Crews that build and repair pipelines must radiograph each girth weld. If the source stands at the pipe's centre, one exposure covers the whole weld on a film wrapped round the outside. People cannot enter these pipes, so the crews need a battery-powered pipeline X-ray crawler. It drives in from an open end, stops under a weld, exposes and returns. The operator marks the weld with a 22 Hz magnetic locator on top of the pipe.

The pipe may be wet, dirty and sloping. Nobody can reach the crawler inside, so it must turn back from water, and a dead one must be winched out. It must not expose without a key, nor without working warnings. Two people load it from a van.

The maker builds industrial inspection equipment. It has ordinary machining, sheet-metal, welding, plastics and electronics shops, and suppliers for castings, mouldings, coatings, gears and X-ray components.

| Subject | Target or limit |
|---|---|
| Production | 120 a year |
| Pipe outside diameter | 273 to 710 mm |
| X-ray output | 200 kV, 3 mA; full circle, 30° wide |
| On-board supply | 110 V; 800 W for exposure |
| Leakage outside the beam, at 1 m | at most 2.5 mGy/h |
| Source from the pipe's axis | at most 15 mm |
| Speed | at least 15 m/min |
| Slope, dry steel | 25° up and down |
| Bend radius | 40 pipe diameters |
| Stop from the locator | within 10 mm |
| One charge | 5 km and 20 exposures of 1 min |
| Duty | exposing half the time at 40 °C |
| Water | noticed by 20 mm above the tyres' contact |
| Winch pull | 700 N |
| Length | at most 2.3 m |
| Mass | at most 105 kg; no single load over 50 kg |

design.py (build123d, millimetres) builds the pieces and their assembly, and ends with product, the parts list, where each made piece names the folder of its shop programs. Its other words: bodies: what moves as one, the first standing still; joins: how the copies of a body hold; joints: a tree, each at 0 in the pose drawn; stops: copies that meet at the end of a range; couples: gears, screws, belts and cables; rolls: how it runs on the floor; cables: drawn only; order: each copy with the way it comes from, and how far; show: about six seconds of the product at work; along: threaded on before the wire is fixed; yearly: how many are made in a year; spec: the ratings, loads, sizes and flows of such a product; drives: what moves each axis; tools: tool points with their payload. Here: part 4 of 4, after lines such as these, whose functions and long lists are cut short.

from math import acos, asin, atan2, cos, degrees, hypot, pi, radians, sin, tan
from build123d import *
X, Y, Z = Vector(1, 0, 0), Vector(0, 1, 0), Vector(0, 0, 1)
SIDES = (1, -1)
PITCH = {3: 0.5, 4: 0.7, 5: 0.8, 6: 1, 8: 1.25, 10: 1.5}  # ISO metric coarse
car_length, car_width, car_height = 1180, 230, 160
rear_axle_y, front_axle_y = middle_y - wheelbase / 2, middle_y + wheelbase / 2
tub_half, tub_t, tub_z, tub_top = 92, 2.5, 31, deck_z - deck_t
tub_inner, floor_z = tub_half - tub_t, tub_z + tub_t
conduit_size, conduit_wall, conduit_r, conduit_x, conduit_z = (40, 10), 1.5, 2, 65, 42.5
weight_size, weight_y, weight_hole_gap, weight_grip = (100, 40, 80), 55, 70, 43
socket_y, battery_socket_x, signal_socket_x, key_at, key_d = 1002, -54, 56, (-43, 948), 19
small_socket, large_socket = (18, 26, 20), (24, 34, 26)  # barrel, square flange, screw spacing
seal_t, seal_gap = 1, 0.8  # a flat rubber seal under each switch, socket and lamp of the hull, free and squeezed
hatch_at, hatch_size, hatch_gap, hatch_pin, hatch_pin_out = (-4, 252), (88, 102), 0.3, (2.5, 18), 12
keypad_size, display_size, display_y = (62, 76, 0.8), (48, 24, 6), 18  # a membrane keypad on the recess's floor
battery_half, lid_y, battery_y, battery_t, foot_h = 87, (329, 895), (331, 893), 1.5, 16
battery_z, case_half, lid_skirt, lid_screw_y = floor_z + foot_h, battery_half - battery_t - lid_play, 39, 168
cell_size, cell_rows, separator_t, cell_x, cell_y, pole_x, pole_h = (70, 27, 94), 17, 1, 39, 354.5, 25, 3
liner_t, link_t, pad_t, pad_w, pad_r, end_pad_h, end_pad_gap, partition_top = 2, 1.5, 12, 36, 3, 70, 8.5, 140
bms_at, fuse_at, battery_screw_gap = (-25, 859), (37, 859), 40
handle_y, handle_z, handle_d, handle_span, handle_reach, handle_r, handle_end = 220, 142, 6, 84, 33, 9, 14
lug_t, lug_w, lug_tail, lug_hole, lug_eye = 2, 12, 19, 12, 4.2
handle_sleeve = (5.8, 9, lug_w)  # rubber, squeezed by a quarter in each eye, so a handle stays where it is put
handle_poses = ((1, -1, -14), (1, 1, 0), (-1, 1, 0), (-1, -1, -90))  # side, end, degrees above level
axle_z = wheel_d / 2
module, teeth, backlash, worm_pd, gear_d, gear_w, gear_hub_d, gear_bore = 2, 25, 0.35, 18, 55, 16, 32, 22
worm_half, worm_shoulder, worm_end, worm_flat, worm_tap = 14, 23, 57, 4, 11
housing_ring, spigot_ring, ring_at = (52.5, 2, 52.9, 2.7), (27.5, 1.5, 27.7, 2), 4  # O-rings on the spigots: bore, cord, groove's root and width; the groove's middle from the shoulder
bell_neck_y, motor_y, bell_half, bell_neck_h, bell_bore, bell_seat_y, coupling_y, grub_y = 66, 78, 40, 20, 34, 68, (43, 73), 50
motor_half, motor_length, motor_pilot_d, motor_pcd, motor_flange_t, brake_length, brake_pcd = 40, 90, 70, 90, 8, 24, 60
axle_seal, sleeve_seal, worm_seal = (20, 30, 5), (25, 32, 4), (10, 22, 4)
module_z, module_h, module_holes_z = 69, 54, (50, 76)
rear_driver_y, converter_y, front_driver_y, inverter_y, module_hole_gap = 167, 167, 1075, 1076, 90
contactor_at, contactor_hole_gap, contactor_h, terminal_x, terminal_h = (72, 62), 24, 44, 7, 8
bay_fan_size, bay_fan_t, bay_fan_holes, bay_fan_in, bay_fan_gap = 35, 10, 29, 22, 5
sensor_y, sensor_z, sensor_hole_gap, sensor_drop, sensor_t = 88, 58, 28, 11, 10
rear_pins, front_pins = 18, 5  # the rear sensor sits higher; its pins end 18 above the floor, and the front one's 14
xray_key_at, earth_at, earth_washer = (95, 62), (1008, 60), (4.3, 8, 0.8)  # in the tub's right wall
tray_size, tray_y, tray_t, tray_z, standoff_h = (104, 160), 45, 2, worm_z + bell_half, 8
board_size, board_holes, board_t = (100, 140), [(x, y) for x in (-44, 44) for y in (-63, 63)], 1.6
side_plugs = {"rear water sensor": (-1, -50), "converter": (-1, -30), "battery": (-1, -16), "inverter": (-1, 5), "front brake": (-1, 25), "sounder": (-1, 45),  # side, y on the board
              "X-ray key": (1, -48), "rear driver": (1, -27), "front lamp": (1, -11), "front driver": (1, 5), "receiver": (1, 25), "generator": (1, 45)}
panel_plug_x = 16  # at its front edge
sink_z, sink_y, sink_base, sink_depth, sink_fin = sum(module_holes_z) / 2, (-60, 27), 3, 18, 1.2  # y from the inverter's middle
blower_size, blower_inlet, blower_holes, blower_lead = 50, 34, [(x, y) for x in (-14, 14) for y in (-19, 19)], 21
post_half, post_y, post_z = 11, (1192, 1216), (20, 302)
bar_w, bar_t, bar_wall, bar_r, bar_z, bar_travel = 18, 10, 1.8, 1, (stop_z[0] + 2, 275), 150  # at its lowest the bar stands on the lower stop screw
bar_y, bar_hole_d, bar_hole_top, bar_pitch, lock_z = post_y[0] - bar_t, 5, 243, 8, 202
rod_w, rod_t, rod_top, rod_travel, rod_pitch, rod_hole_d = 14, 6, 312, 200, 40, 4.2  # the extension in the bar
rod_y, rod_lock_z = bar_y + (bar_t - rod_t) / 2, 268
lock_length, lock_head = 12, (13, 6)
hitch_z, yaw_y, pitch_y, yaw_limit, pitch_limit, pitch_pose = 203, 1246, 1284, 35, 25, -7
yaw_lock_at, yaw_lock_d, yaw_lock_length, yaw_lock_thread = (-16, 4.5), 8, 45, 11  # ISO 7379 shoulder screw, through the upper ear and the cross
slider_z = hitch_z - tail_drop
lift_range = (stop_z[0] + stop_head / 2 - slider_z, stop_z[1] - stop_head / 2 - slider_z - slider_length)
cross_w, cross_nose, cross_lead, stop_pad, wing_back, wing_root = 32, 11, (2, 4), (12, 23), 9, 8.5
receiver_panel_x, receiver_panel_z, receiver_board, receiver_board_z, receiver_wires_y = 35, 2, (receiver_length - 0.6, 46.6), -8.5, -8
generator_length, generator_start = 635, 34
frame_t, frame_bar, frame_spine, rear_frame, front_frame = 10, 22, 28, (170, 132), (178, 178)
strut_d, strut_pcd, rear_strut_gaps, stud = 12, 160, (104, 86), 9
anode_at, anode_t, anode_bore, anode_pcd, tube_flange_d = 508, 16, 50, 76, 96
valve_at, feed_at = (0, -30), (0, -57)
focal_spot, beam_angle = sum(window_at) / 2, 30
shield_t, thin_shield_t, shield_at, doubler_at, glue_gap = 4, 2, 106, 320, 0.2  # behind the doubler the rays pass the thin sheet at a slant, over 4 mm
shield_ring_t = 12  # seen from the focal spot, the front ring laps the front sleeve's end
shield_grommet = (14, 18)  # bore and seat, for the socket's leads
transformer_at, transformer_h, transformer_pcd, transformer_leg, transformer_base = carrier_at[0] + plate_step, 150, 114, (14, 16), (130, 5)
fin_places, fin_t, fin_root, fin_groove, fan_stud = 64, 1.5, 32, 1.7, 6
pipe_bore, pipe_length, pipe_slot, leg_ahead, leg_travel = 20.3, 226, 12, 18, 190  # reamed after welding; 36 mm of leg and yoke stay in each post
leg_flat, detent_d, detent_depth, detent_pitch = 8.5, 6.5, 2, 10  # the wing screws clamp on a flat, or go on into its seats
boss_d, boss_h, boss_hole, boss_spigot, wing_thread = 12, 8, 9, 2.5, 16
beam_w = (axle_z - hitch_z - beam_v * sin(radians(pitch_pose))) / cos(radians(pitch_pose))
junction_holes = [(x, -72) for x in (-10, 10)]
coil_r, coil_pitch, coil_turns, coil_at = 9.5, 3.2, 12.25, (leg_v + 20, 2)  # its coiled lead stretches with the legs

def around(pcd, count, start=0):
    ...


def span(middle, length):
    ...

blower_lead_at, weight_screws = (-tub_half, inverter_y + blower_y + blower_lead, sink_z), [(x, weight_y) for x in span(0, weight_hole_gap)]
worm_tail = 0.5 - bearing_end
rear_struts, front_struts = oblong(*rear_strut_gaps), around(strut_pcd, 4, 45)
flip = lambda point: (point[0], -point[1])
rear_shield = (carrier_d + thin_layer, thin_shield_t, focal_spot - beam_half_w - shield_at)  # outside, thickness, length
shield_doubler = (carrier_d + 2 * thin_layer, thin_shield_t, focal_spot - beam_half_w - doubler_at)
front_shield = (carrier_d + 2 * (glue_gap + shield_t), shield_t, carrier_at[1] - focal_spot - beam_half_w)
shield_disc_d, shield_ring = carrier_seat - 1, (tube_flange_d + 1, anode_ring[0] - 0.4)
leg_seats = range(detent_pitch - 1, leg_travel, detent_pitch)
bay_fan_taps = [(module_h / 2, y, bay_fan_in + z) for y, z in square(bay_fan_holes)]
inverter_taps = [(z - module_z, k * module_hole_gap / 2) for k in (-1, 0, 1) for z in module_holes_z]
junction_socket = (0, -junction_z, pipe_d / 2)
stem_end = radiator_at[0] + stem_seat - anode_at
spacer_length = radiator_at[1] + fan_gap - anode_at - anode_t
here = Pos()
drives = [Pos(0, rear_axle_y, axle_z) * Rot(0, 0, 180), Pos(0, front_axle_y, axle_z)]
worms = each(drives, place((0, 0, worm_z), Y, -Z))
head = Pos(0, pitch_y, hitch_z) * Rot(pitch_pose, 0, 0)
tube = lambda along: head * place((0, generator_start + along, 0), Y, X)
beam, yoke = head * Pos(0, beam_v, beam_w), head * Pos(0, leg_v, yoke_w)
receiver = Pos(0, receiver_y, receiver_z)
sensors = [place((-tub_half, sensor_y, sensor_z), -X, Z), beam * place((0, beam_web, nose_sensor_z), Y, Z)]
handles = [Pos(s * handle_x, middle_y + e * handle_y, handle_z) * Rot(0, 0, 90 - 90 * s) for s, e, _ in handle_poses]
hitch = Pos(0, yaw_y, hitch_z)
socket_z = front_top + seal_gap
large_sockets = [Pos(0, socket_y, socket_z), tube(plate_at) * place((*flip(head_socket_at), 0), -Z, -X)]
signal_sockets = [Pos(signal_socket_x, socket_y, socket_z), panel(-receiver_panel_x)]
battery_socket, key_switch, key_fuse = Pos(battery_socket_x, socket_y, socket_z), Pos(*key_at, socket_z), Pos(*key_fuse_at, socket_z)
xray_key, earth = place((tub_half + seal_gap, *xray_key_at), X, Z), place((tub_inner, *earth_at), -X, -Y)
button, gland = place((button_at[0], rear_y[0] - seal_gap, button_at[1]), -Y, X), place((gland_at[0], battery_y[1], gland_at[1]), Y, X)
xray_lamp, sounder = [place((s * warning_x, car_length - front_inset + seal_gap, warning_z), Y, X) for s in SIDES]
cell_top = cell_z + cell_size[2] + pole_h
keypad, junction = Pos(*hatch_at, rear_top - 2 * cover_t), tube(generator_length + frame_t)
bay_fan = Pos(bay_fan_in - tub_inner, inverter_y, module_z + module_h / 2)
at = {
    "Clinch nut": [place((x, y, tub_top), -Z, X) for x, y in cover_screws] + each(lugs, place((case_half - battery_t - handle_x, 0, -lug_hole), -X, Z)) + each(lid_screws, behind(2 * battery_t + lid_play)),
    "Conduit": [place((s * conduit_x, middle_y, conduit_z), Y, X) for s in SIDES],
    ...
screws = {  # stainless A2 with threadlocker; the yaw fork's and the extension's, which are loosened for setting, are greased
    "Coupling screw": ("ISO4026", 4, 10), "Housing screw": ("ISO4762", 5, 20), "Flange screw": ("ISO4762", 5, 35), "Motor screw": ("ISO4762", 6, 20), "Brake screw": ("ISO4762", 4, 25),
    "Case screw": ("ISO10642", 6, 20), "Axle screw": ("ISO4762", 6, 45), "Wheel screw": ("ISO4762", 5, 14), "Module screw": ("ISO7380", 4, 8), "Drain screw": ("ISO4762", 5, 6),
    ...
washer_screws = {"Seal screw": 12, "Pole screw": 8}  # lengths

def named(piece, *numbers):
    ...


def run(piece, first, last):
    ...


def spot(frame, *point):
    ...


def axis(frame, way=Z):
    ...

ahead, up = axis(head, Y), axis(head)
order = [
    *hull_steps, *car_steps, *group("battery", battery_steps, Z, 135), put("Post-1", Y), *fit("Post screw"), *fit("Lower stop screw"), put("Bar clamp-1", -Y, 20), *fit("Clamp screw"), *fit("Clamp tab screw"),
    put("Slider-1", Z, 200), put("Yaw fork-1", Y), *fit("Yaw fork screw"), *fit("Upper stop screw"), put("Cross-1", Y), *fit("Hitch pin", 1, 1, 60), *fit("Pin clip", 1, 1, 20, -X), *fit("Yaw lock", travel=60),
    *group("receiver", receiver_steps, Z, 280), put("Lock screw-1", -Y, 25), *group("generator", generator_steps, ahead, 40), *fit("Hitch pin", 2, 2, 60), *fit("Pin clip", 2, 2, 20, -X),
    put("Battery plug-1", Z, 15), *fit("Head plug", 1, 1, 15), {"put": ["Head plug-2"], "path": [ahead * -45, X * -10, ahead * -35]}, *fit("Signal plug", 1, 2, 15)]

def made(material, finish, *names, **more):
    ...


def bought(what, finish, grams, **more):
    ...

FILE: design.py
def lead_blank(t, size, grams):
    return bought(f"X-ray shielding lead EN 12659 PB940R, rolled {t} mm, cut to {size}", "grey lead", grams, material="lead")


def lead_strip(d, t, length, grams):
    return lead_blank(t, f"{pi * (d - t):.0f}x{length:g}", grams)


def thread(male, d, start, end, pitch=None):
    return {"male": male, "d": d, "pitch": pitch or PITCH[d], "from": start, "to": end}


def tapped_list(points, d, z0, z1):
    return [thread(False, d, (x, y, z0), (x, y, z1)) for x, y in points]


def stem(d, pitch, z0, z1, male=True):
    return [thread(male, d, (0, 0, z0), (0, 0, z1), pitch)]


module_threads = tapped_list([(z - module_z, y) for y in span(0, module_hole_gap) for z in module_holes_z], 4, 0, 8)
base_threads = lambda gap: tapped_list([(0, y) for y in span(0, gap)], 4, 0, 8)
motor_name, brake_name = "brushless motor 110 V 250 W 1500 rpm 1.6 N m, frame 80, with Hall sensors", "spring-applied brake 24 V 8 W 2 N m"
key_name, socket_name = "sealed key switch IP67 19 mm 125 V DC 2 A with keyway shutter, key and ring", "gas-tight 7-pole flange socket 250 V 25 A, with dust cap"
worm_name = "worm reducer set 25:1, centres 34, module 2, 28 N m: hardened and ground worm, throated CuSn12Ni wheel"
contact_name = "floating sprung two-pole coaxial contact 5 A, stroke 6, radial float 2.5, with corona shield and stud M8"
steel, alloy, black = "stainless steel", "aluminium", "black plastic"
pieces = {
    **made("stainless steel 304", steel, "Tub", "Keel", "Rear wall", "Front wall", "Bulkhead", "Deck", "Rear cover", "Button plate", "Rear cover end", "Front cover", "Front cover end", "Cover foot",
           "Conduit", "Battery guide", "Battery case", "Battery rear", "Battery front", "Battery partition", "Battery lid", "Lid rear", "Lid front",
           "Handle", "Handle lug", "Slider", "Holder frame", "Front holder frame", "Axle beam", "Leg post", "Screw boss", "Leg", "Hatch", "Hatch pin", "Hatch frame", "Sink shroud"),
    **made("stainless steel 430", steel, "Hatch floor"), **made("mild steel S235", "zinc steel", "Tail weight"),
    **made("stainless steel 304", "polished stainless steel", "Tank", "Tank flange", "Tank collar", "Cowl"),
    **made("stainless steel 303", steel, "Axle extension", "Hitch pin", "Stub axle"),
    **made("aluminium 6061-T6", alloy, "Gear case", "Worm cover", "Bearing housing", "Motor flange", "Seal flange", "Wheel hub", "Post", "Bar clamp", "Yaw fork", "Pitch fork", "Guard ring", "Front guard ring", "Leg yoke", "Idler hub"),
    **made("aluminium 6061-T6", "black anodised aluminium", "Receiver extension"),
    **made("aluminium 6061-T6", alloy, "Rear plate", threads=tapped_list(rear_struts, 6, 0, stud + 1)),
    **made("stainless steel 303", steel, "Rear strut", "Front strut", threads=stem(6, 1, -2, -stud)),
    **made("stainless steel 304", steel, "Anode plate", threads=tapped_list(front_struts, 6, anode_t, anode_t - stud - 1)),
    **made("aluminium 6063-T6", alloy, "Receiver body", "Receiver bar", "Radiator", "Inverter sink"),
    **made("aluminium 5052-H32", alloy, "Tray", "Fan plate", "Shield carrier"), **made("aluminium 1050-H14", alloy, "Radiator fin"), **made("copper", "tin", "Cell link"),
    **made("alloy steel 42CrMo4", "zinc steel", "Axle"), **made("phosphor bronze", "bronze", "Cross"),
    **made("rubber NR", "black rubber", "Tyre"), **made("foam", "black foam", "Rear gasket", "Front gasket", "Lid gasket", "Cell pad", "End pad"),
    **made("PC V0", "white plastic", "Cell liner", "Cell frame", "Cell separator"),
    **made("acetal (POM)", black, "Receiver cap"), **made("FR4", "green", "Control board", "Receiver board"),
    **{name: {"bought": f"{standard} M{d}x{length}", "finish": steel} for name, (standard, d, length) in screws.items()},
    **{name: bought(f"button head screw M4x{length} with captive conical spring washer", steel, 2, material="stainless steel 304", threads=stem(4, 0.7, 0, 1 - length)) for name, length in washer_screws.items()},
    **{f"{name} bearing {ring}": {"bought": f"BEARING {number}"} for name, number in (("Axle", 6004), ("Idler", 6001)) for ring in ("outer", "inner")},
    **{f"Worm bearing {ring}": bought("angular contact ball bearing 7200 B 10x30x9", "steel", grams, material="bearing steel 100Cr6") for ring, grams in (("outer", 20), ("inner", 10))},
    "Worm": bought(worm_name, "steel", 105, material="case-hardening steel 16MnCr5", threads=stem(5, 0.8, worm_tail, worm_tail + worm_tap, False)),
    "Worm wheel": bought(worm_name, "bronze", 255, material="phosphor bronze"),
    **{name: bought("shaft seal NBR {}x{}x{}".format(*size), "black rubber", 4, material="rubber NBR") for name, size in (("Axle seal", axle_seal), ("Worm seal", worm_seal))},
    "Sleeve seal": bought("twin-lip shaft seal NBR {}x{}x{}, stainless garter".format(*sleeve_seal), "black rubber", 4, material="rubber NBR"),
    **{name: bought(f"flat seal EPDM {size}x{seal_t}", "black rubber", 0.3, material="rubber EPDM") for name, size in (("Button seal", "22x26"), ("Key seal", "19x24"), ("Panel seal", "12x16"))},
    **{name: bought(f"flange gasket EPDM {size[1]}x{size[1]}x{seal_t}", "black rubber", 0.7, material="rubber EPDM") for name, size in (("Battery socket gasket", small_socket), ("Head socket gasket", large_socket))},
    "Worm shim": bought("shim ring DIN 988 22x30x0.5", "steel", 1.3), "Worm washer": bought("washer DIN 9021 5.3x15x1.2", steel, 1.5),
    "Breather plug": bought("filler and breather plug M8x1 with splash baffle", "brass", 8, threads=stem(8, 1, 0, -6)), "Breather washer": bought("sealing washer DIN 7603 A 8x12x1", "copper", 0.5, material="copper"),
    "Earth stud": {"bought": "STUD M4x10", "finish": steel}, "Earth nut": {"bought": "ISO4032 M4", "finish": steel}, "Earth washer": bought("serrated washer DIN 6798 A 4.3", steel, 0.2),
    **{name: {"bought": f"CLINCH M{d}", "finish": steel} for name, d in (("Weight nut", 6), ("Clinch nut", 5), ("Wall nut", 4), ("Extension nut", 4), ("Socket nut", 3))},
    "Standoff": {"bought": "STANDOFF M3x8"}, "Pin clip": {"bought": "DIN6799 10", "finish": steel},
    "Battery foot": {"bought": "FOOT 20x16"}, "Battery bumper": {"bought": "FOOT 12x4"},
    **{name: {"bought": f"ORING {size}", "material": "rubber EPDM"} for name, size in (("Tank seal", "145x3"), ("Tube seal", "86x2"), ("Socket seal", "24x2"))},
    **{name: {"bought": "ORING {}x{}".format(*ring), "material": "rubber NBR"} for name, ring in (("Housing seal", housing_ring), ("Spigot seal", spigot_ring))},
    "Port washer": bought("sealing washer DIN 7603 A 10x14x1", "copper", 0.7, material="copper"), "Feed washer": bought("sealing washer DIN 7603 A 12x16x1.5", "copper", 1.2, material="copper"),
    "Drain washer": bought("sealing washer DIN 7603 A 5x9x1", "copper", 0.4, material="copper"), "Battery gland": {"bought": "GLAND M16", "finish": black},
    "Feed-through": bought("gas-tight 4-pole panel socket M12, glass sealed", "nickel", 18, threads=stem(12, 1, 0, -8) + stem(10, 1, 12, 4, False)),
    "Yaw lock": bought(f"shoulder screw ISO 7379 {yaw_lock_d}x{yaw_lock_length} M6, stainless", steel, 25, threads=stem(6, 1, 0, -yaw_lock_thread)),
    "Handle sleeve": bought("rubber bush {}x{}x{}".format(*handle_sleeve), "black rubber", 0.6, material="rubber EPDM"), "Grommet": bought("rubber grommet 3x5x1.5", "black rubber", 0.1, material="rubber EPDM"),
    "Rear shield": lead_strip(*rear_shield, 3340), "Shield doubler": lead_strip(*shield_doubler, 1200), "Front shield": lead_strip(*front_shield, 640),
    "Rear shield disc": lead_blank(thin_shield_t, f"a disc {shield_disc_d:g}, punched", 300), "Front shield ring": lead_blank(shield_ring_t, "a ring {:g}x{:g}".format(*shield_ring), 630),
    "Shield grommet": bought("rubber grommet {}x{}x{}".format(*shield_grommet, thin_shield_t), "black rubber", 0.6, material="rubber EPDM"),
    "Feed grommet": bought("rubber grommet 3x5x2", "black rubber", 0.1, material="rubber EPDM"),
    "Wall grommet": bought("rubber grommet 3x5x2.5", "black rubber", 0.1, material="rubber EPDM"), "Hatch magnet": bought("self-adhesive magnet strip 6x1.5, laid as a frame", black, 10),
    "Gear key": bought("parallel key DIN 6885 A 6x6x22", "steel", 6), "End key": bought("parallel key DIN 6885 A 5x5x20", "steel", 4), "Support ring": bought("support ring 20x27x2", "steel", 4),
    "Axle washer": bought("bonded sealing washer 6.6x25x2, stainless with EPDM face", steel, 5), "Idler washer": bought("washer DIN 9021 5.3x15x1.2", steel, 1.5), "Tray spacer": bought("spacer sleeve 4.3x8x20", alloy, 2),
    "Button nut": bought("panel nut M22x1", steel, 4, threads=stem(22, 1, 0, 3, False)), "Key switch nut": bought("panel nut M19x1", steel, 3, threads=stem(19, 1, 0, 3, False)),
    **{name: bought("panel nut M12x1", steel, 2, threads=stem(12, 1, 0, 3, False)) for name in ("Signal socket nut", "Key fuse nut")},
    "Gland nut": bought("lock nut M16x1.5", steel, 4, threads=stem(16, 1.5, 0, 4, False)),
    "Wing screw": bought("wing screw M6x16 with collar", steel, 15, threads=stem(6, 1, wing_thread, 0)), "Lock screw": bought("knurled thumb screw M8x12", steel, 11, threads=stem(8, 1.25, lock_length, 0)),
    "Jaw coupling": bought("jaw coupling 30x30, bores 10 and 14", alloy, 48, threads=[thread(False, 4, (-15, 0, grub_y), (-5, 0, grub_y))]),
    "Motor": bought(motor_name, "black paint", 1900, threads=tapped_list(around(brake_pcd, 3), 4, -motor_length, 10 - motor_length)), "Motor rotor": bought(motor_name, "steel", 700),
    "Brake": bought(brake_name, "zinc steel", 520), "Brake disc": bought(brake_name, "steel", 50),
    "Motor driver": bought("brushless motor driver 80 to 150 V DC 6 A with built-in precharge, potted", "black anodised aluminium", 330, threads=module_threads),
    "Converter": bought("DC converter 40 to 160 V in, 24 V 100 W out at constant-current limit, with inrush limiter", alloy, 290, threads=module_threads),
    "Inverter": bought("X-ray inverter module 110 V DC 800 W with built-in precharge, interlock input, start delay and back-up timer", "black anodised aluminium", 620,
                       threads=tapped_list(inverter_taps, 4, 0, 10) + [thread(False, 3, p, Vector(p) - X * 7) for p in bay_fan_taps]),
    "Bay fan": bought("fan 35x10 24 V 1 W", black, 10), "Bay fan spacer": bought("spacer sleeve 3.2x6x5", alloy, 0.3),
    "Sink blower": bought("potted blower fan IP68 50x50x15 24 V 2.4 W", black, 35, threads=tapped_list(blower_holes, 3, 0, -5.5)),
    "Contactor": bought("two-pole DC contactor 200 V 20 A with mirror contact, coil 24 V 2 W", black, 110, threads=base_threads(contactor_hole_gap)),
    **{f"{end} water sensor": bought(f"conductive water sensor 24 V, output on when dry, stainless case, pins {pins} mm", steel, 70) for end, pins in (("Rear", rear_pins), ("Front", front_pins))},
    "Junction box": bought("potted junction box with lead and 4-pole socket M12", black, 50,
                           threads=tapped_list(junction_holes, 6, 0, 8) + [thread(False, 10, junction_socket, Vector(junction_socket) - Y * 8, 1)]),
    "X-ray lamp": bought("sealed red LED panel lamp 22 mm 24 V 0.5 W", "red plastic", 15, threads=stem(22, 1, 0, -12)),
    "X-ray key switch": bought("sealed key switch IP67 19 mm 24 V 2 A with keyway shutter, its key free only when off", "chrome", 30, threads=stem(key_d, 1, 0, -14)),
    "Stop button": bought("sealed latching push button 22 mm 24 V 5 A, stainless, with red ring light", steel, 40, threads=stem(22, 1, 0, -16)),
    "Setting panel": bought("sealed self-adhesive serial keypad 62x76 with display, 24 V 0.5 W", black, 20),
    "Key fuse": bought("sealed panel fuse holder 5x20 with fuse 1.6 A 250 V DC", black, 8, threads=stem(12, 1, 0, -12)),
    "Key switch": bought(key_name, "chrome", 30, threads=stem(19, 1, 0, -14)), "Switch key": bought(key_name, black, 8), "Key ring": bought(key_name, "chrome", 1),
    "Battery socket": bought("sealed flange socket IP67 250 V 25 A, 2 power and 3 signal poles", "chrome", 35, threads=stem(small_socket[0] - 4, 1, 20, 12, False)),
    "Battery plug": bought("sealed plug IP67 250 V 25 A, 2 power and 3 signal poles", black, 25, threads=stem(small_socket[0] - 4, 1, 0, -7)),
    "Head socket": bought(socket_name, "chrome", 50, threads=stem(large_socket[0] - 4, 1, 14, 6, False)), "Dust cap": bought(socket_name, "black rubber", 8),
    "Head plug": bought("sealed 7-pole plug IP67 250 V 25 A", black, 60, threads=stem(large_socket[0] - 4, 1, 0, -7)),
    "Signal socket": bought("sealed 4-pole panel socket M12", "nickel", 14, threads=stem(12, 1, 0, -8) + stem(10, 1, 12, 4, False)), "Signal plug": bought("4-pole plug M12", black, 10, threads=stem(10, 1, 0, -7)),
    "Sensitivity knob": bought("knob potentiometer 100k, bush M10x0.75", black, 8, threads=stem(10, 0.75, 0, -7)), "Receiver lamp": bought("panel LED 2 V 10 mA, holder M5x0.5", black, 1, threads=stem(5, 0.5, 0, -7)),
    "Cell": bought("lithium iron phosphate cell 3.2 V 12 Ah, prismatic 27x70x94", "#2a62b8 plastic", 350, material="aluminium", threads=tapped_list([(s * pole_x, 0) for s in SIDES], 4, cell_size[2] + pole_h, cell_size[2] + pole_h - 7)),
    **{name: bought("ring terminal M4 for 2.5 mm2, tinned copper", "tin", 1.5, material="copper") for name in ("Ring terminal", "Earth terminal")},
    "Sounder": bought("sealed panel sounder 22 mm 24 V 0.5 W 95 dB", black, 15, threads=stem(22, 1, 0, -12)),
    "Battery protection": bought("battery protection module 34S 20 A with balancer, thermistor, charge gauge and isolated serial port", alloy, 220, threads=base_threads(battery_screw_gap)),
    "Fuse holder": bought("fuse holder 10x38 with fuse 16 A 250 V DC", black, 60, threads=base_threads(battery_screw_gap)),
    "X-ray tube": bought("ceramic panoramic X-ray tube 200 kV 3 mA, cone target on a solid copper anode, with sealing flange and cathode socket", "white ceramic", 3900,
                         threads=tapped_list(around(anode_pcd, 4, 45), 6, 0, -12) + stem(8, 1.25, stem_end, stem_end - 18, False)),
    "Transformer": bought("high-voltage pulse transformer 200 kV 600 W with filament winding", "#b5722f plastic", 8200, threads=stem(8, 1.25, transformer_h, transformer_h - 10, False)),
    "Cathode contact": bought(contact_name, "nickel", 60, material="brass C360", threads=stem(8, 1.25, 0, -8)), "Cathode plunger": bought(contact_name, "nickel", 30, material="brass C360"),
    "Fan": bought("high-pressure fan 120x25 24 V 20 W", black, 260), "Finger guard": bought("wire finger guard 120", "chrome", 40),
    "Fan spacer": bought("hexagon spacer M4x70, male and female, stainless", steel, 23, threads=stem(4, 0.7, 0, -fan_stud) + stem(4, 0.7, spacer_length, spacer_length - 10, False)),
    "Pressure gauge": bought("pressure gauge 28 mm, 0 to 1 MPa, M10x1", steel, 35, threads=stem(10, 1, 0, -12)), "Gas valve": bought("gas filling valve M10x1", "nickel", 15, threads=stem(10, 1, 0, -12)),
    "Thermal switch": bought("thermal switch 85 C, stud M4", black, 6, threads=stem(4, 0.7, 0, -5)),
}


def axle_body(n):
    k = (2 * n - 1, 2 * n)
    return [*[f"{p}-{n}" for p in ("Axle", "Worm wheel", "Gear key", "Support ring")], *run("Wheel screw", 8 * n - 7, 8 * n),
            *[c for p in ("Axle bearing inner", "End key", "Axle extension", "Axle washer", "Axle screw", "Wheel hub", "Tyre") for c in named(p, *k)]]


def rotor_body(n):
    return [f"{p}-{n}" for p in ("Worm", "Worm washer", "Worm screw", "Jaw coupling", "Coupling screw", "Motor rotor", "Brake disc")] + named("Worm bearing inner", 2 * n - 1, 2 * n)


def idler_body(n):
    return [f"Idler hub-{n}", f"Wheel hub-{n + 4}", f"Tyre-{n + 4}", *named("Idler bearing outer", 2 * n - 1, 2 * n), *run("Wheel screw", 4 * n + 13, 4 * n + 16)]


every = lambda *kinds: [c for kind in kinds for c in (named(kind) if kind in at else [kind + "-1"])]
handle_names = ["rear right handle", "front right handle", "front left handle", "rear left handle"]
leg_locks = ["right leg lock", "left leg lock"]
bodies = {
    "car": ["Tub-1"], "rear axle": axle_body(1), "front axle": axle_body(2), "rear rotor": rotor_body(1), "front rotor": rotor_body(2),
    "receiver bar": every("Receiver bar", "Extension nut"), "lock screw": ["Lock screw-1"], "extension lock": every("Extension screw"),
    "receiver": every("Receiver extension", "Receiver screw", "Receiver body", "Receiver board", "Receiver cap", "Cap screw", "Sensitivity knob", "Receiver lamp") + ["Signal socket-2", "Signal plug-2"],
    "slider": every("Slider", "Yaw fork", "Yaw fork screw") + ["Hitch pin-1", "Pin clip-1"], "yaw lock": every("Yaw lock"), "cross": ["Cross-1"],
    "generator": every("Pitch fork", "Pitch fork screw", "Holder frame", "Front holder frame", "Frame screw", "Guard ring", "Front guard ring", "Guard screw", "Rear strut", "Front strut", "Rear plate", "Tank seal", "Tank screw",
                       "Pressure gauge", "Gas valve", "Transformer", "Transformer screw", "Cathode contact", "Cathode plunger", "Shield carrier", "Carrier screw", "Rear shield", "Shield doubler", "Front shield", "Rear shield disc",
                       "Shield grommet", "Feed grommet", "Front shield ring", "Tank collar", "Tank flange", "Tank", "Anode plate", "X-ray tube", "Tube screw", "Feed-through", "Thermal switch", "Radiator", "Radiator fin", "Radiator screw", "Fan spacer",
                       "Fan plate", "Grommet", "Fan", "Finger guard", "Fan screw", "Cowl", "Cowl screw", "Tube seal", "Socket seal", "Port washer", "Feed washer", "Tank socket screw",
                       "Junction box", "Junction screw", "Leg", "Leg yoke", "Leg screw", "Yoke screw") + ["Hitch pin-2", "Pin clip-2", "Head socket-2", "Dust cap-2", "Head plug-2", *named("Signal plug", 3, 4)],
    "front support": every("Axle beam", "Leg post", "Screw boss", "Stub axle", "Stub screw", "Idler washer", "Idler screw") + run("Idler bearing inner", 1, 4) + ["Front water sensor-1", *named("Sensor screw", 3, 4)],
    **{name: [screw] for name, screw in zip(leg_locks, named("Wing screw"))},
    "hatch": every("Hatch", "Hatch pin", "Hatch magnet"),
    "right wheel": idler_body(1), "left wheel": idler_body(2), **{name: [f"Handle-{n + 1}"] for n, name in enumerate(handle_names)}}


def join(one, others, how):
    return [[one, other, how] for other in others]


def pairs(a, b, how, count):
    return [[f"{a}-{n}", f"{b}-{n}", how] for n in range(1, count + 1)]

# The welds are TIG. The tyres are vulcanised on their hubs; the seal flanges, rear sensor, gland, wall grommet, earth stud, the receiver's fittings
# and all screws through the hull, the covers or the battery are bedded in sealant
joins = [
    *join("Tub-1", ["Rear wall-1", "Front wall-1", "Keel-1", "Deck-1", *named("Bulkhead")], "weld"), *join("Rear wall-1", ["Keel-1", "Deck-1"], "weld"), *join("Front wall-1", ["Keel-1", "Deck-1"], "weld"),
    *join("Bulkhead-1", ["Deck-1", *named("Conduit"), *named("Battery guide", 1, 2)], "weld"), *join("Bulkhead-2", ["Deck-1", *named("Conduit"), *named("Battery guide", 3, 4)], "weld"),
    *join("Rear cover-1", ["Button plate-1", "Rear cover end-1", "Hatch frame-1", *run("Cover foot", 1, 4)], "weld"), *join("Front cover-1", named("Front cover end") + run("Cover foot", 5, 8), "weld"),
    *join("Battery case-1", ["Battery rear-1", "Battery front-1", "Battery partition-1"], "weld"), *join("Battery lid-1", ["Lid rear-1", "Lid front-1"], "weld"),
    *pairs("Leg post", "Screw boss", "weld", 2), ["Hatch frame-1", "Hatch floor-1", "weld"], ["Hatch-1", "Hatch pin-1", "weld"],
    *join("Tank-1", ["Tank flange-1", "Anode plate-1"], "weld"), *join("Axle beam-1", named("Leg post"), "weld"),
    *join("Cell liner-1", ["Battery case-1", "Cell frame-1"], "glue"), *join("Cell liner-2", ["Battery lid-1", *named("Cell pad", 3, 4)], "glue"),
    *join("Battery case-1", named("Cell pad", 1, 2) + every("Battery foot", "Battery bumper"), "glue"),
    ["Setting panel-1", "Hatch floor-1", "glue"], ["Hatch magnet-1", "Hatch-1", "glue"], ["Wall grommet-1", "Tub-1", "snap"],
    ["Lid gasket-1", "Battery lid-1", "glue"], ["End pad-1", "Battery rear-1", "glue"], ["End pad-2", "Battery partition-1", "glue"],
    *join("Radiator-1", named("Radiator fin"), "glue"), *join("Shield carrier-1", ["Rear shield-1", "Front shield-1"], "glue"), ["Shield doubler-1", "Rear shield-1", "glue"],
    ["Rear shield disc-1", "Rear plate-1", "glue"], ["Front shield ring-1", "Anode plate-1", "glue"], *join("Rear shield disc-1", ["Shield grommet-1", "Feed grommet-1"], "snap"),
    *join("Deck-1", ["Rear gasket-1", "Front gasket-1"], "glue"), *[[foot, "Tub-1", "rests"] for foot in named("Battery foot")],
    *join("Deck-1", run("Clinch nut", 1, 8), "press"), *join("Battery case-1", run("Clinch nut", 9, 20), "press"), *join("Tray-1", named("Standoff"), "press"),
    *join("Tub-1", every("Wall nut", "Weight nut", "Earth stud"), "press"), *join("Front cover-1", named("Socket nut"), "press"), *pairs("Handle sleeve", "Handle lug", "press", 8),
    *pairs("Axle seal", "Bearing housing", "press", 4), *pairs("Sleeve seal", "Seal flange", "press", 4), *pairs("Worm seal", "Motor flange", "press", 2),
    *[[f"{ring}-{n}", f"{seat}-{(n + 1) // 2}", "press"] for ring, seat in (("Axle bearing inner", "Axle"), ("Idler bearing outer", "Idler hub")) for n in range(1, 5)],
    *[[f"Worm bearing inner-{2 * n}", f"Worm-{n}", "press"] for n in (1, 2)],
    *pairs("Tyre", "Wheel hub", "overmould", 6), *pairs("Pin clip", "Hitch pin", "snap", 2), ["Extension nut-1", "Receiver bar-1", "press"], ["Grommet-1", "Fan plate-1", "snap"]]


def meets(out, along, reach):
    """Degrees past the vertical, upright or hanging, at which a handle's leg meets an edge of the lid."""
    return degrees(acos(reach / hypot(out, along)) - atan2(along, out))


handle_down = -90 - meets(lug_t + lug_eye, handle_z - car_height + lid_skirt, handle_d / 2)
handle_up = 90 + meets(lug_t + lug_eye + 2 * battery_t, car_height - 2 * battery_t - handle_z, handle_d / 2 + 2 * battery_t)
lock_turns, extension_turns = 2 * 360, 6 * 360
yaw_lock_turns = 360 * (yaw_lock_thread + cross_w + 1) / PITCH[6]
legs_free, legs_seated = dict.fromkeys(leg_locks, 90), dict.fromkeys(leg_locks, -360 * detent_depth / PITCH[6])
raised = {"generator height": lift_range[1], "pitch": -pitch_pose}
hinge = lambda name, on, point, way, **more: {"name": name, "type": "hinge", "on": on, "moves": more.pop("moves", name), "at": point, "axis": way, **more}
joints = [
    *[hinge(name, "car", frame.position, X) for name, frame in zip(("rear axle", "front axle"), drives)],
    *[hinge(name, "car", frame.position, Y) for name, frame in zip(("rear rotor", "front rotor"), worms)],
    # The two screws in the yaw fork's tail are slackened to set this, and the generator tilts on its own wheels meanwhile
    {"name": "generator height", "type": "slide", "on": "car", "moves": "slider", "at": (0, post_y[1], slider_z), "axis": Z, "range": lift_range, "holds_by": ["Post-1", "Slider-1"], "after": {"pitch": 10}},
    # The lock keeps the generator in line with the car. It is taken out for tight bends and for loading
    {"name": "yaw lock", "type": "screw", "on": "slider", "moves": "yaw lock", "at": at["Yaw lock"][0].position, "axis": Z, "pitch": PITCH[6], "range": (0, yaw_lock_turns), "comes_out": True},
    hinge("yaw", "slider", hitch.position, Z, moves="cross", range=(-yaw_limit, yaw_limit), after={"yaw lock": yaw_lock_turns}),
    # The pitch is free: the generator's wheels carry its far end, and it dips only where the pipe bends down
    hinge("pitch", "cross", head.position, X, moves="generator", range=(-pitch_limit - pitch_pose, pitch_limit - pitch_pose), holds_by="load"),
    {"name": "leg height", "type": "slide", "on": "generator", "moves": "front support", "at": yoke.position, "axis": -up, "range": (0, leg_travel), "holds_by": ["Wing screw-1", "Leg-1"],
     "after": {**legs_free, **raised}},
    *[{"name": name, "type": "screw", "on": "front support", "moves": name, "at": frame.position, "axis": axis(frame), "pitch": PITCH[6], "range": (legs_seated[name], 360 * wing_thread / PITCH[6]),
       "comes_out": True, "after": {**raised, "leg height": leg_seats[0]}} for name, frame in zip(leg_locks, at["Wing screw"])],
    *[hinge(name, "front support", beam.position, X) for name in ("right wheel", "left wheel")],
    {"name": "receiver lock", "type": "screw", "on": "car", "moves": "lock screw", "at": (0, bar_y, lock_z), "axis": -Y, "pitch": PITCH[8], "range": (0, 360 * lock_length / PITCH[8]), "comes_out": True},
    {"name": "receiver height", "type": "slide", "on": "car", "moves": "receiver bar", "at": (0, bar_y, lock_z), "axis": Z, "range": (0, bar_travel), "after": {"receiver lock": lock_turns},
     "holds_by": ["Lock screw-1", "Receiver bar-1"], "comes_out": True},
    # Bar and extension together lift the receiver's top to 670, just under the crown of a 710 pipe
    {"name": "extension lock", "type": "screw", "on": "receiver bar", "moves": "extension lock", "at": (0, bar_y, rod_lock_z), "axis": -Y, "pitch": PITCH[4], "range": (0, 2 * extension_turns), "comes_out": True},
    {"name": "receiver extension", "type": "slide", "on": "receiver bar", "moves": "receiver", "at": (0, rod_y, rod_lock_z), "axis": Z, "range": (0, rod_travel), "after": {"extension lock": extension_turns},
     "holds_by": ["Extension screw-1", "Receiver extension-1"], "comes_out": True},
    {"name": "hatch", "type": "slide", "on": "car", "moves": "hatch", "at": keypad.position, "axis": Z, "range": (0, 20), "loose": True},
    *[hinge(name, "car", frame.position, axis(frame, -Y), range=(handle_down - pose[2], handle_up - pose[2]), holds_by=[sleeve, handle])
      for name, frame, pose, sleeve, handle in zip(handle_names, handles, handle_poses, named("Handle sleeve")[::2], named("Handle"))]]


def cable(d, finish, corners, body="car", frame=here):
    """Straight runs, joined by bends of a little over three diameters."""
    points = [spot(frame, *c) for c in corners]
    ways = [(b - a).normalized() for a, b in zip(points, points[1:])]
    through = [[body, points[0], ways[0]]]
    for p, a, b in zip(points[1:], ways, ways[1:]):
        back = 3.1 * d * tan(radians(a.get_angle(b)) / 2)
        through += [[body, p - a * back, a], [body, p + b * back, b]]
    return {"d": d, "finish": finish, "through": through + [[body, points[-1], ways[-1]]]}


def loop(d, finish, start, points, end):
    """A free cable between two plugs."""
    line = [start[1], *[Vector(*p[1:]) for p in points], end[1]]
    ways = [((b - a).normalized() + (c - b).normalized()).normalized() for a, b, c in zip(line, line[1:], line[2:])]
    return {"d": d, "finish": finish, "through": [start, *[[p[0], q, w] for p, q, w in zip(points, line[1:], ways)], end]}


def coiled(d, finish, start, end):
    """A coiled lead that hangs ahead of the leg posts."""
    frames = [head * Pos(0, coil_at[0], coil_at[1] - k * coil_pitch / 4) * Rot(0, 0, 90 * k) for k in range(int(4 * coil_turns) + 1)]
    turns = [[(start if 2 * k < len(frames) else end)[0], spot(f, coil_r, 0, 0), axis(f, Vector(0, 2 * pi * coil_r, -coil_pitch).normalized())] for k, f in enumerate(frames)]
    return {"d": d, "finish": finish, "through": [start, *turns, end]}


# Supply: 34 cells give 110 V 12 Ah through the 16 A fuse and the protection module to the battery socket.
# The 6 mm supply cables are twin, with cores of 1.5 mm2; the battery's inner leads have 2.5 mm2; each cable from the board has a core for each pin of its plug, and carries 3 A at most.
# 110 V, 12 A: battery socket - inner block of the right contactor; its outer block - both motor drivers (5 A peak each).
# Each motor has a 6 mm cable of 3 x 0.75 mm2 for its phases and a 4 mm one of five cores for its Hall sensors.
# 110 V, 8 A: battery socket - inner block of the left contactor; its outer block - inverter - middle socket - white cable - transformer - floating contact - tube.
# The seven poles of the middle socket and the white cable: 1 and 2 from the inverter to the transformer; 3 from the hull's earth stud (2.5 mm2) to the tank, and so the anode;
# 4 to 7 from the board's generator plug to the foil cable: 24 V and 0 V for the anode's fan, thermal switch and front water sensor, the switch's return, the sensor's output.
# The contactors are open at rest and never closed together; drivers and inverter precharge themselves, and a mirror contact tells the board if a contactor sticks. The tube rests as long as it works.
# 110 V, 1.1 A: battery socket - 1.6 A fuse - key switch - converter. 24 V, 2 of its 4.2 A: converter - slow 3 A fuse on the control board, which makes its own 5 V and holds it up while a branch's fuse clears.
# Quick 1.25 A fuse: the generator's 24 V. Quick 0.5 A: rear water sensor, setting panel, sounder, both X-ray lamps, and the inverter's bay fan and blower. Quick 0.1 A: 5 V through the right socket to the receiver.
# A blown 24 V branch reads as water, and the crawler drives back, with controller and brakes still fed.
# Through the stop button, which so cuts drives and X-rays and drops the brakes: the drive contactor's coil, both brakes and the X-ray key switch.
# The X-ray contactor's coil and the inverter's interlock get 24 V only through that key, and only while current flows in the sounder, the front lamp and the stop button's red ring.
# The inverter then waits 10 s and has a back-up timer of its own. With that key out, the crawler drives but cannot fire.
# Signals: speed, direction and tacho of each driver; the inverter's set value and readback; the panel's kV, time and delay; the receiver's two coils.
# The protection module sends its charge to the board by the battery plug's signal poles: the panel shows it, and the crawler warns and drives back while enough is left.
plug_z, over_axle_z, over_module_z, over_weight_z = axle_z + tray_z + standoff_h + board_t + 3.5, 80, 105, floor_z + weight_size[2] + 6
duct_y, terminal_z = (rear_axle_y + 25, front_axle_y - 25), floor_z + contactor_h + terminal_h
power, signal = "red plastic", "grey plastic"
plug_y = lambda name: rear_axle_y - tray_y + side_plugs[name][1]
from_plug = lambda name, x, dy=0: [(47 * side_plugs[name][0], plug_y(name) + dy, plug_z), (x, plug_y(name) + dy, plug_z)]
duct = lambda x, rear_z, front_z=over_axle_z: [(x, duct_y[0], rear_z), (x, duct_y[0], conduit_z), (x, duct_y[1], conduit_z), (x, duct_y[1], front_z)]
trunk = lambda name, x, dy=0: [*from_plug(name, 64 * side_plugs[name][0], dy), *duct(x, 76)]
terminal = lambda x, y, z=over_module_z: [(x, y, terminal_z), (x, y, z)]
supply_x, load_x = contactor_at[0] - terminal_x, contactor_at[0] + terminal_x
pins_z, key_pins_z, fuse_pins_z = socket_z - 12, socket_z - 26, socket_z - 28
to_warning = lambda x, frame, s: [(x, 976, over_axle_z), (x, 990, 37.5), (x, 1128, 37.5), (spot(frame, 4 * s, 0, 0).X, 1147, 37.5), spot(frame, 4 * s, 0, -22), spot(frame, 4 * s, 0, -12)]
to_switch = lambda x: [(x + 10.5, 80, 604), (x + 10.5, 80, 592.5), (x + 16.5, 5, 592.5), (x + 16.5, 5, 590)]
# The anode's fan, thermal switch and the front water sensor hang on a laminated four-track foil cable, bonded under the tank and too thin to show on the film; its end is spliced and potted
foil = lambda x: [(x, -feed_at[1], 29.5), (x, -feed_at[1], 20), (x, 89.3, 20), (x, 89.3, 604)]
cables = [
    cable(8, "black rubber", [spot(gland, 0, 0, 25), (-21, 951, 145), (-33, 956, 232), (battery_socket_x, socket_y + 1, 232), spot(battery_socket, 0, 0, 62)]),
    loop(12, "white plastic", ["car", spot(large_sockets[0], 0, 0, 78), Z],
         [("car", 16, 1018, 247), ("car", 56, 1060, 285), ("car", 100, 1112, 301), ("car", 142, 1164, 289), ("car", 163, 1210, 244), ("slider", 136, 1250, 192), ("slider", 76, 1266, 166), ("generator", -8, 1266, 164)],
         ["generator", spot(large_sockets[1], 0, 0, 78), ahead]),
    loop(6, "black rubber", ["receiver", spot(signal_sockets[1], 0, 0, 39), -Y],
         [("receiver", -46, 1071, 275), ("receiver", -62, 1068, 241), ("car", -88, 1068, 192), ("car", -116, 1062, 146), ("car", -127, 1060, 108), ("car", -123, 1090, 76), ("car", -119, 1158, 68),
          ("car", -84, 1192, 72), ("car", -38, 1196, 96), ("car", -22, 1172, 135), ("car", -30, 1135, 173), ("car", 5, 1084, 197), ("car", 44, 1026, 198)], ["car", spot(signal_sockets[0], 0, 0, 39), -Z]),
    cable(6, power, [*terminal(-supply_x, 69), (-72.5, 130, over_module_z), *duct(-72.5, over_module_z), (-72.5, 985, over_axle_z), (-58, socket_y + 2, pins_z)]),
    cable(6, power, terminal(-supply_x, 55, over_weight_z) + terminal(supply_x, 69, over_weight_z)[::-1]),
    cable(6, power, [*terminal(-load_x, 69), *duct(-79.5, over_module_z), (-79.5, 1008, over_axle_z)]),
    cable(6, power, [*terminal(load_x, 55, 112), (73, 90, 112), *duct(73, over_module_z), (73, 1016, over_axle_z)]),
    cable(6, power, [(load_x, 77, terminal_z - terminal_h / 2), (load_x, 108, terminal_z - terminal_h / 2)]),
    cable(6, power, [(-8, socket_y, pins_z), (-37, 1000, 117), (-37, 1000, 80), (-46.5, 1012, 72)]),
    cable(6, power, [(56.5, 205, 73), (48, 190, 76), (48, 150, 82), (40, 135, 85)]),
    cable(6, power, [(56.5, 1035, 73), (48, 1050, 76), (48, 1085, 82), (40, 1100, 85)]),
    cable(4, signal, [(56.5, 205, 61), (48, 190, 64), (48, 130, 70), (40, 115, 73)]),
    cable(4, signal, [(56.5, 1035, 61), (48, 1050, 64), (48, 1095, 70), (40, 1110, 73)]),
    cable(3, "green plastic", [spot(earth, 0, 17, earth_washer[2] + 2), spot(earth, 0, 27, earth_washer[2] + 2), (36, 1008, 113), (14, 1008, 113), (5, 1007, pins_z)]),
    *[cable(1.2, colour, [Vector(blower_lead_at) + (x, y, 0.7 * s) for x, y in ((-sink_base, 0), (12, 0), (12, -5.5))]) for s, colour in zip(SIDES, (power, black))],
    *[cable(1.2, colour, [(3 * s, -bay_fan_size / 2, 10), (3 * s, -30, 10), (3 * s, -30, 0)], frame=bay_fan) for s, colour in zip(SIDES, (power, black))],
    cable(3, power, [(-49, 999, pins_z), (-52, 975, 92), (-70, 943, fuse_pins_z)]),
    cable(3, power, [(-70, 938, fuse_pins_z), (-57, 946, 92), (-46, 951, key_pins_z)]),
    cable(4, power, [(-66.5, 223.5, over_axle_z), *duct(-66.5, over_axle_z, 90), (-45, 943, key_pins_z)]),
    cable(4, power, [*from_plug("converter", -66), (-66, plug_y("converter"), 96)]),
    cable(4, signal, [*from_plug("rear driver", 64), (64, plug_y("rear driver"), 96)]),
    cable(3, signal, [spot(keypad, 0, display_y + display_size[1] / 2, -4), (hatch_at[0], 311, 150), (panel_plug_x, 311, plug_z), (panel_plug_x, 293, plug_z)]),
    *[cable(1.6, colour, [*from_plug("X-ray key", 62 + s, 1.25 * s), (54 + s, 96 - 2 * s, 105), (54 + s, 96 - 2 * s, xray_key_at[1]), spot(xray_key, 0, 2 * s - 1, -26)]) for s, colour in zip(SIDES, (power, black))],
    cable(4, signal, [*trunk("front driver", 62), (62, 1016, over_axle_z)]),
    cable(4, signal, [*trunk("receiver", 57), (57, socket_y, over_axle_z), (signal_socket_x, socket_y, socket_z - 8)]),
    cable(4, signal, [*trunk("generator", 52), (52, 962, over_axle_z), (42, 997, 113), (15, 998, 113), (6, 998, pins_z)]),
    cable(3, signal, [*trunk("battery", -62.5), (-62.5, 975, over_axle_z), (-55, 996, pins_z)]),
    cable(4, signal, [*trunk("inverter", -58.5), (-58.5, 1008, over_axle_z)]),
    cable(4, signal, [*trunk("front brake", -54), (-54, 982, over_axle_z), (-42, 1000, 40), (-20, 1115, 40), (-14, 1132, 55)]),
    *[cable(1.6, colour, [*trunk(name, x + s, 1.25 * s * side_plugs[name][0]), *to_warning(x + s, frame, s)])
      for name, x, frame in (("sounder", -49.5, sounder), ("front lamp", 67, xray_lamp)) for s, colour in zip(SIDES, (power, black))],
    cable(4, signal, [*from_plug("rear water sensor", -60), (-55, 94, 112), (-55, sensor_y, sensor_z), (-tub_half, sensor_y, sensor_z)]),
    *[cable(3, signal, [(28 * s, 160, plug_z), (28 * s, 125, plug_z), (46 * s, 82, 125), (46 * s, 82, 74), (59 * s, 78, 72)]) for s in SIDES],
    cable(3, signal, [(-10, 160, plug_z), (-10, 92, plug_z), (-10, 92, 121.5)]),
    cable(4, signal, [(10, 160, plug_z), (10, 130, plug_z + 3), (55, 95, 145), spot(button, 0, 2, -32)]),
    cable(4, power, [spot(at["Ring terminal"][0], 0, 17, 2), (64, 837, 152), (37, 837, 79)]),
    cable(4, "black rubber", [spot(at["Ring terminal"][1], 0, 17, 2), (-64, 841, 152), (-60, 841, 75)]),
    cable(4, power, [(37, 881, 79), (37, 862, 145), (-20, 862, 145), (-20, 885, 145)]),
    cable(4, "black rubber", [(-60, 877, 75), (-60, 868, 145), (-24, 868, 145), (-24, 885, 145)]),
    cable(1.6, signal, [(-22, 876, 71), (-22, 876, 142.4), (-22, 885, 142.4)]),
    cable(4, signal, [(0, cell_y + 6, cell_top + link_t), (0, cell_y + 20, 154), (0, 845, 154), (0, 845, 71)]),
    *[cable(2.5, signal, [(x, -17.5, receiver_panel_z), (x, receiver_wires_y, receiver_panel_z), (x, receiver_wires_y, receiver_board_z + board_t)], "receiver", receiver) for x in (-receiver_panel_x, 0, receiver_panel_x)],
    cable(6, power, [(-45, 3, 82), (-45, 3, transformer_at + transformer_leg[1])], "generator", tube(0)),
    cable(3, signal, [(-45, 11, 82), (-45, 11, 117), (*flip(feed_at), 117), (*flip(feed_at), 76.5)], "generator", tube(0)),
    *[cable(0.4, colour, [*foil(x), (x, 81.6, 604)], "generator", tube(0)) for x, colour in ((-2.25, power), (-0.75, black))],
    cable(0.4, power, [(-2.25, 87, 604), *to_switch(0.75)], "generator", tube(0)),
    cable(0.4, signal, [*foil(2.25), *to_switch(2.25)], "generator", tube(0)),
    cable(0.4, signal, [*foil(0.75), (0, 86, 604)], "generator", tube(0)),
    cable(3, "black rubber", [(0, 86, 604), (-17, 76, 608), (-17.5, 70, 629), (-17.5, -52, 629), (-17.5, -52, generator_length + frame_t)], "generator", tube(0)),
    coiled(3, "black rubber", ["generator", spot(at["Signal plug"][3], 0, 0, 27), -up], ["front support", spot(sensors[1], 22, -12, sensor_t / 2), -up]),
]

# The set's teeth bear under 400 MPa at the rated torque. The drivers hold the motors to 1230 rpm, which is 17 m/min
motor_torque, worm_efficiency, motor_rpm = 1.6, 0.71, 1230
level = lambda legs: {"pitch": -pitch_pose, "leg height": legs, "generator height": axle_z - beam_w + legs - hitch_z}
unlocked = {"receiver lock": lock_turns, "extension lock": extension_turns, "yaw lock": yaw_lock_turns, **legs_free}
product = {
    "name": "Pipeline X-ray crawler", "yearly": 120, "pieces": pieces, "bodies": bodies, "joins": joins, "joints": joints, "cables": cables, "order": order,
    "stops": [*[{"joint": "generator height", "at": end, "between": ["Slider-1", f"{which} stop screw-1"]} for end, which in zip(lift_range, ("Lower", "Upper"))],
              *[{"joint": "yaw", "at": s * yaw_limit, "between": ["Cross-1", "Yaw fork-1"]} for s in SIDES],
              *[{"joint": "pitch", "at": s * pitch_limit - pitch_pose, "between": ["Cross-1", "Pitch fork-1"]} for s in SIDES],
              *[{"joint": "leg height", "at": end, "between": ["Leg-1", "Wing screw-1"]} for end in (0, leg_travel)],
              {"joint": "receiver lock", "at": 0, "between": ["Lock screw-1", "Receiver bar-1"]},
              *[{"joint": name, "at": legs_seated[name], "between": [f"Wing screw-{n}", f"Leg-{n}"]} for n, name in enumerate(leg_locks, 1)]],
    "couples": [{"follows": f"{end} rotor", "drive": f"{end} axle", "ratio": teeth, "between": [f"Worm-{n}", f"Worm wheel-{n}"]} for n, end in ((1, "rear"), (2, "front"))],
    "drives": [{"joint": f"{end} axle", "by": [f"Motor-{n}", f"Motor rotor-{n}"], "rated": round(motor_torque * teeth * worm_efficiency), "peak": round(2 * motor_torque * teeth * worm_efficiency),
                "speed": round(6 * motor_rpm / teeth), "brake": True} for n, end in ((1, "rear"), (2, "front"))],
    "rolls": {"along": Y, "wheels": [["rear axle", "Tyre-1"], ["rear axle", "Tyre-2"], ["front axle", "Tyre-3"], ["front axle", "Tyre-4"], ["right wheel", "Tyre-5"], ["left wheel", "Tyre-6"]]},
    "tools": [{"on": "X-ray tube-1", "at": tube(focal_spot).position, "payload_kg": 0}],  # the generator is the payload
    "show": [{"move": unlocked, "seconds": 0.4}, {"move": {**level(leg_seats[13]), "receiver height": 96, "receiver extension": 80, "yaw": 18}, "seconds": 1}, {"move": {"yaw": 0}, "seconds": 0.5},
             {"move": {**dict.fromkeys(unlocked, 0), **legs_seated}, "seconds": 0.4}, {"move": {"roll": 600}, "seconds": 1.7}, {"move": {"roll": 540}, "seconds": 0.5}, {"light": True, "seconds": 0.6},
             {"move": {"roll": 200}, "seconds": 1.1}],
    "spec": {"grams": 85000, "volts": 110, "watts": 800,
             "leakage_mgy_per_h": 2.5,  # at most, outside the beam, 1 m from the focal spot, at 200 kV and 3 mA
             "loads": [{"joint": "rear axle", "newton_metres": 30}, {"joint": "front axle", "newton_metres": 30}, {"joint": "pitch", "newton_metres": 145}, {"in": "Tank-1", "bar": 5}]},
}
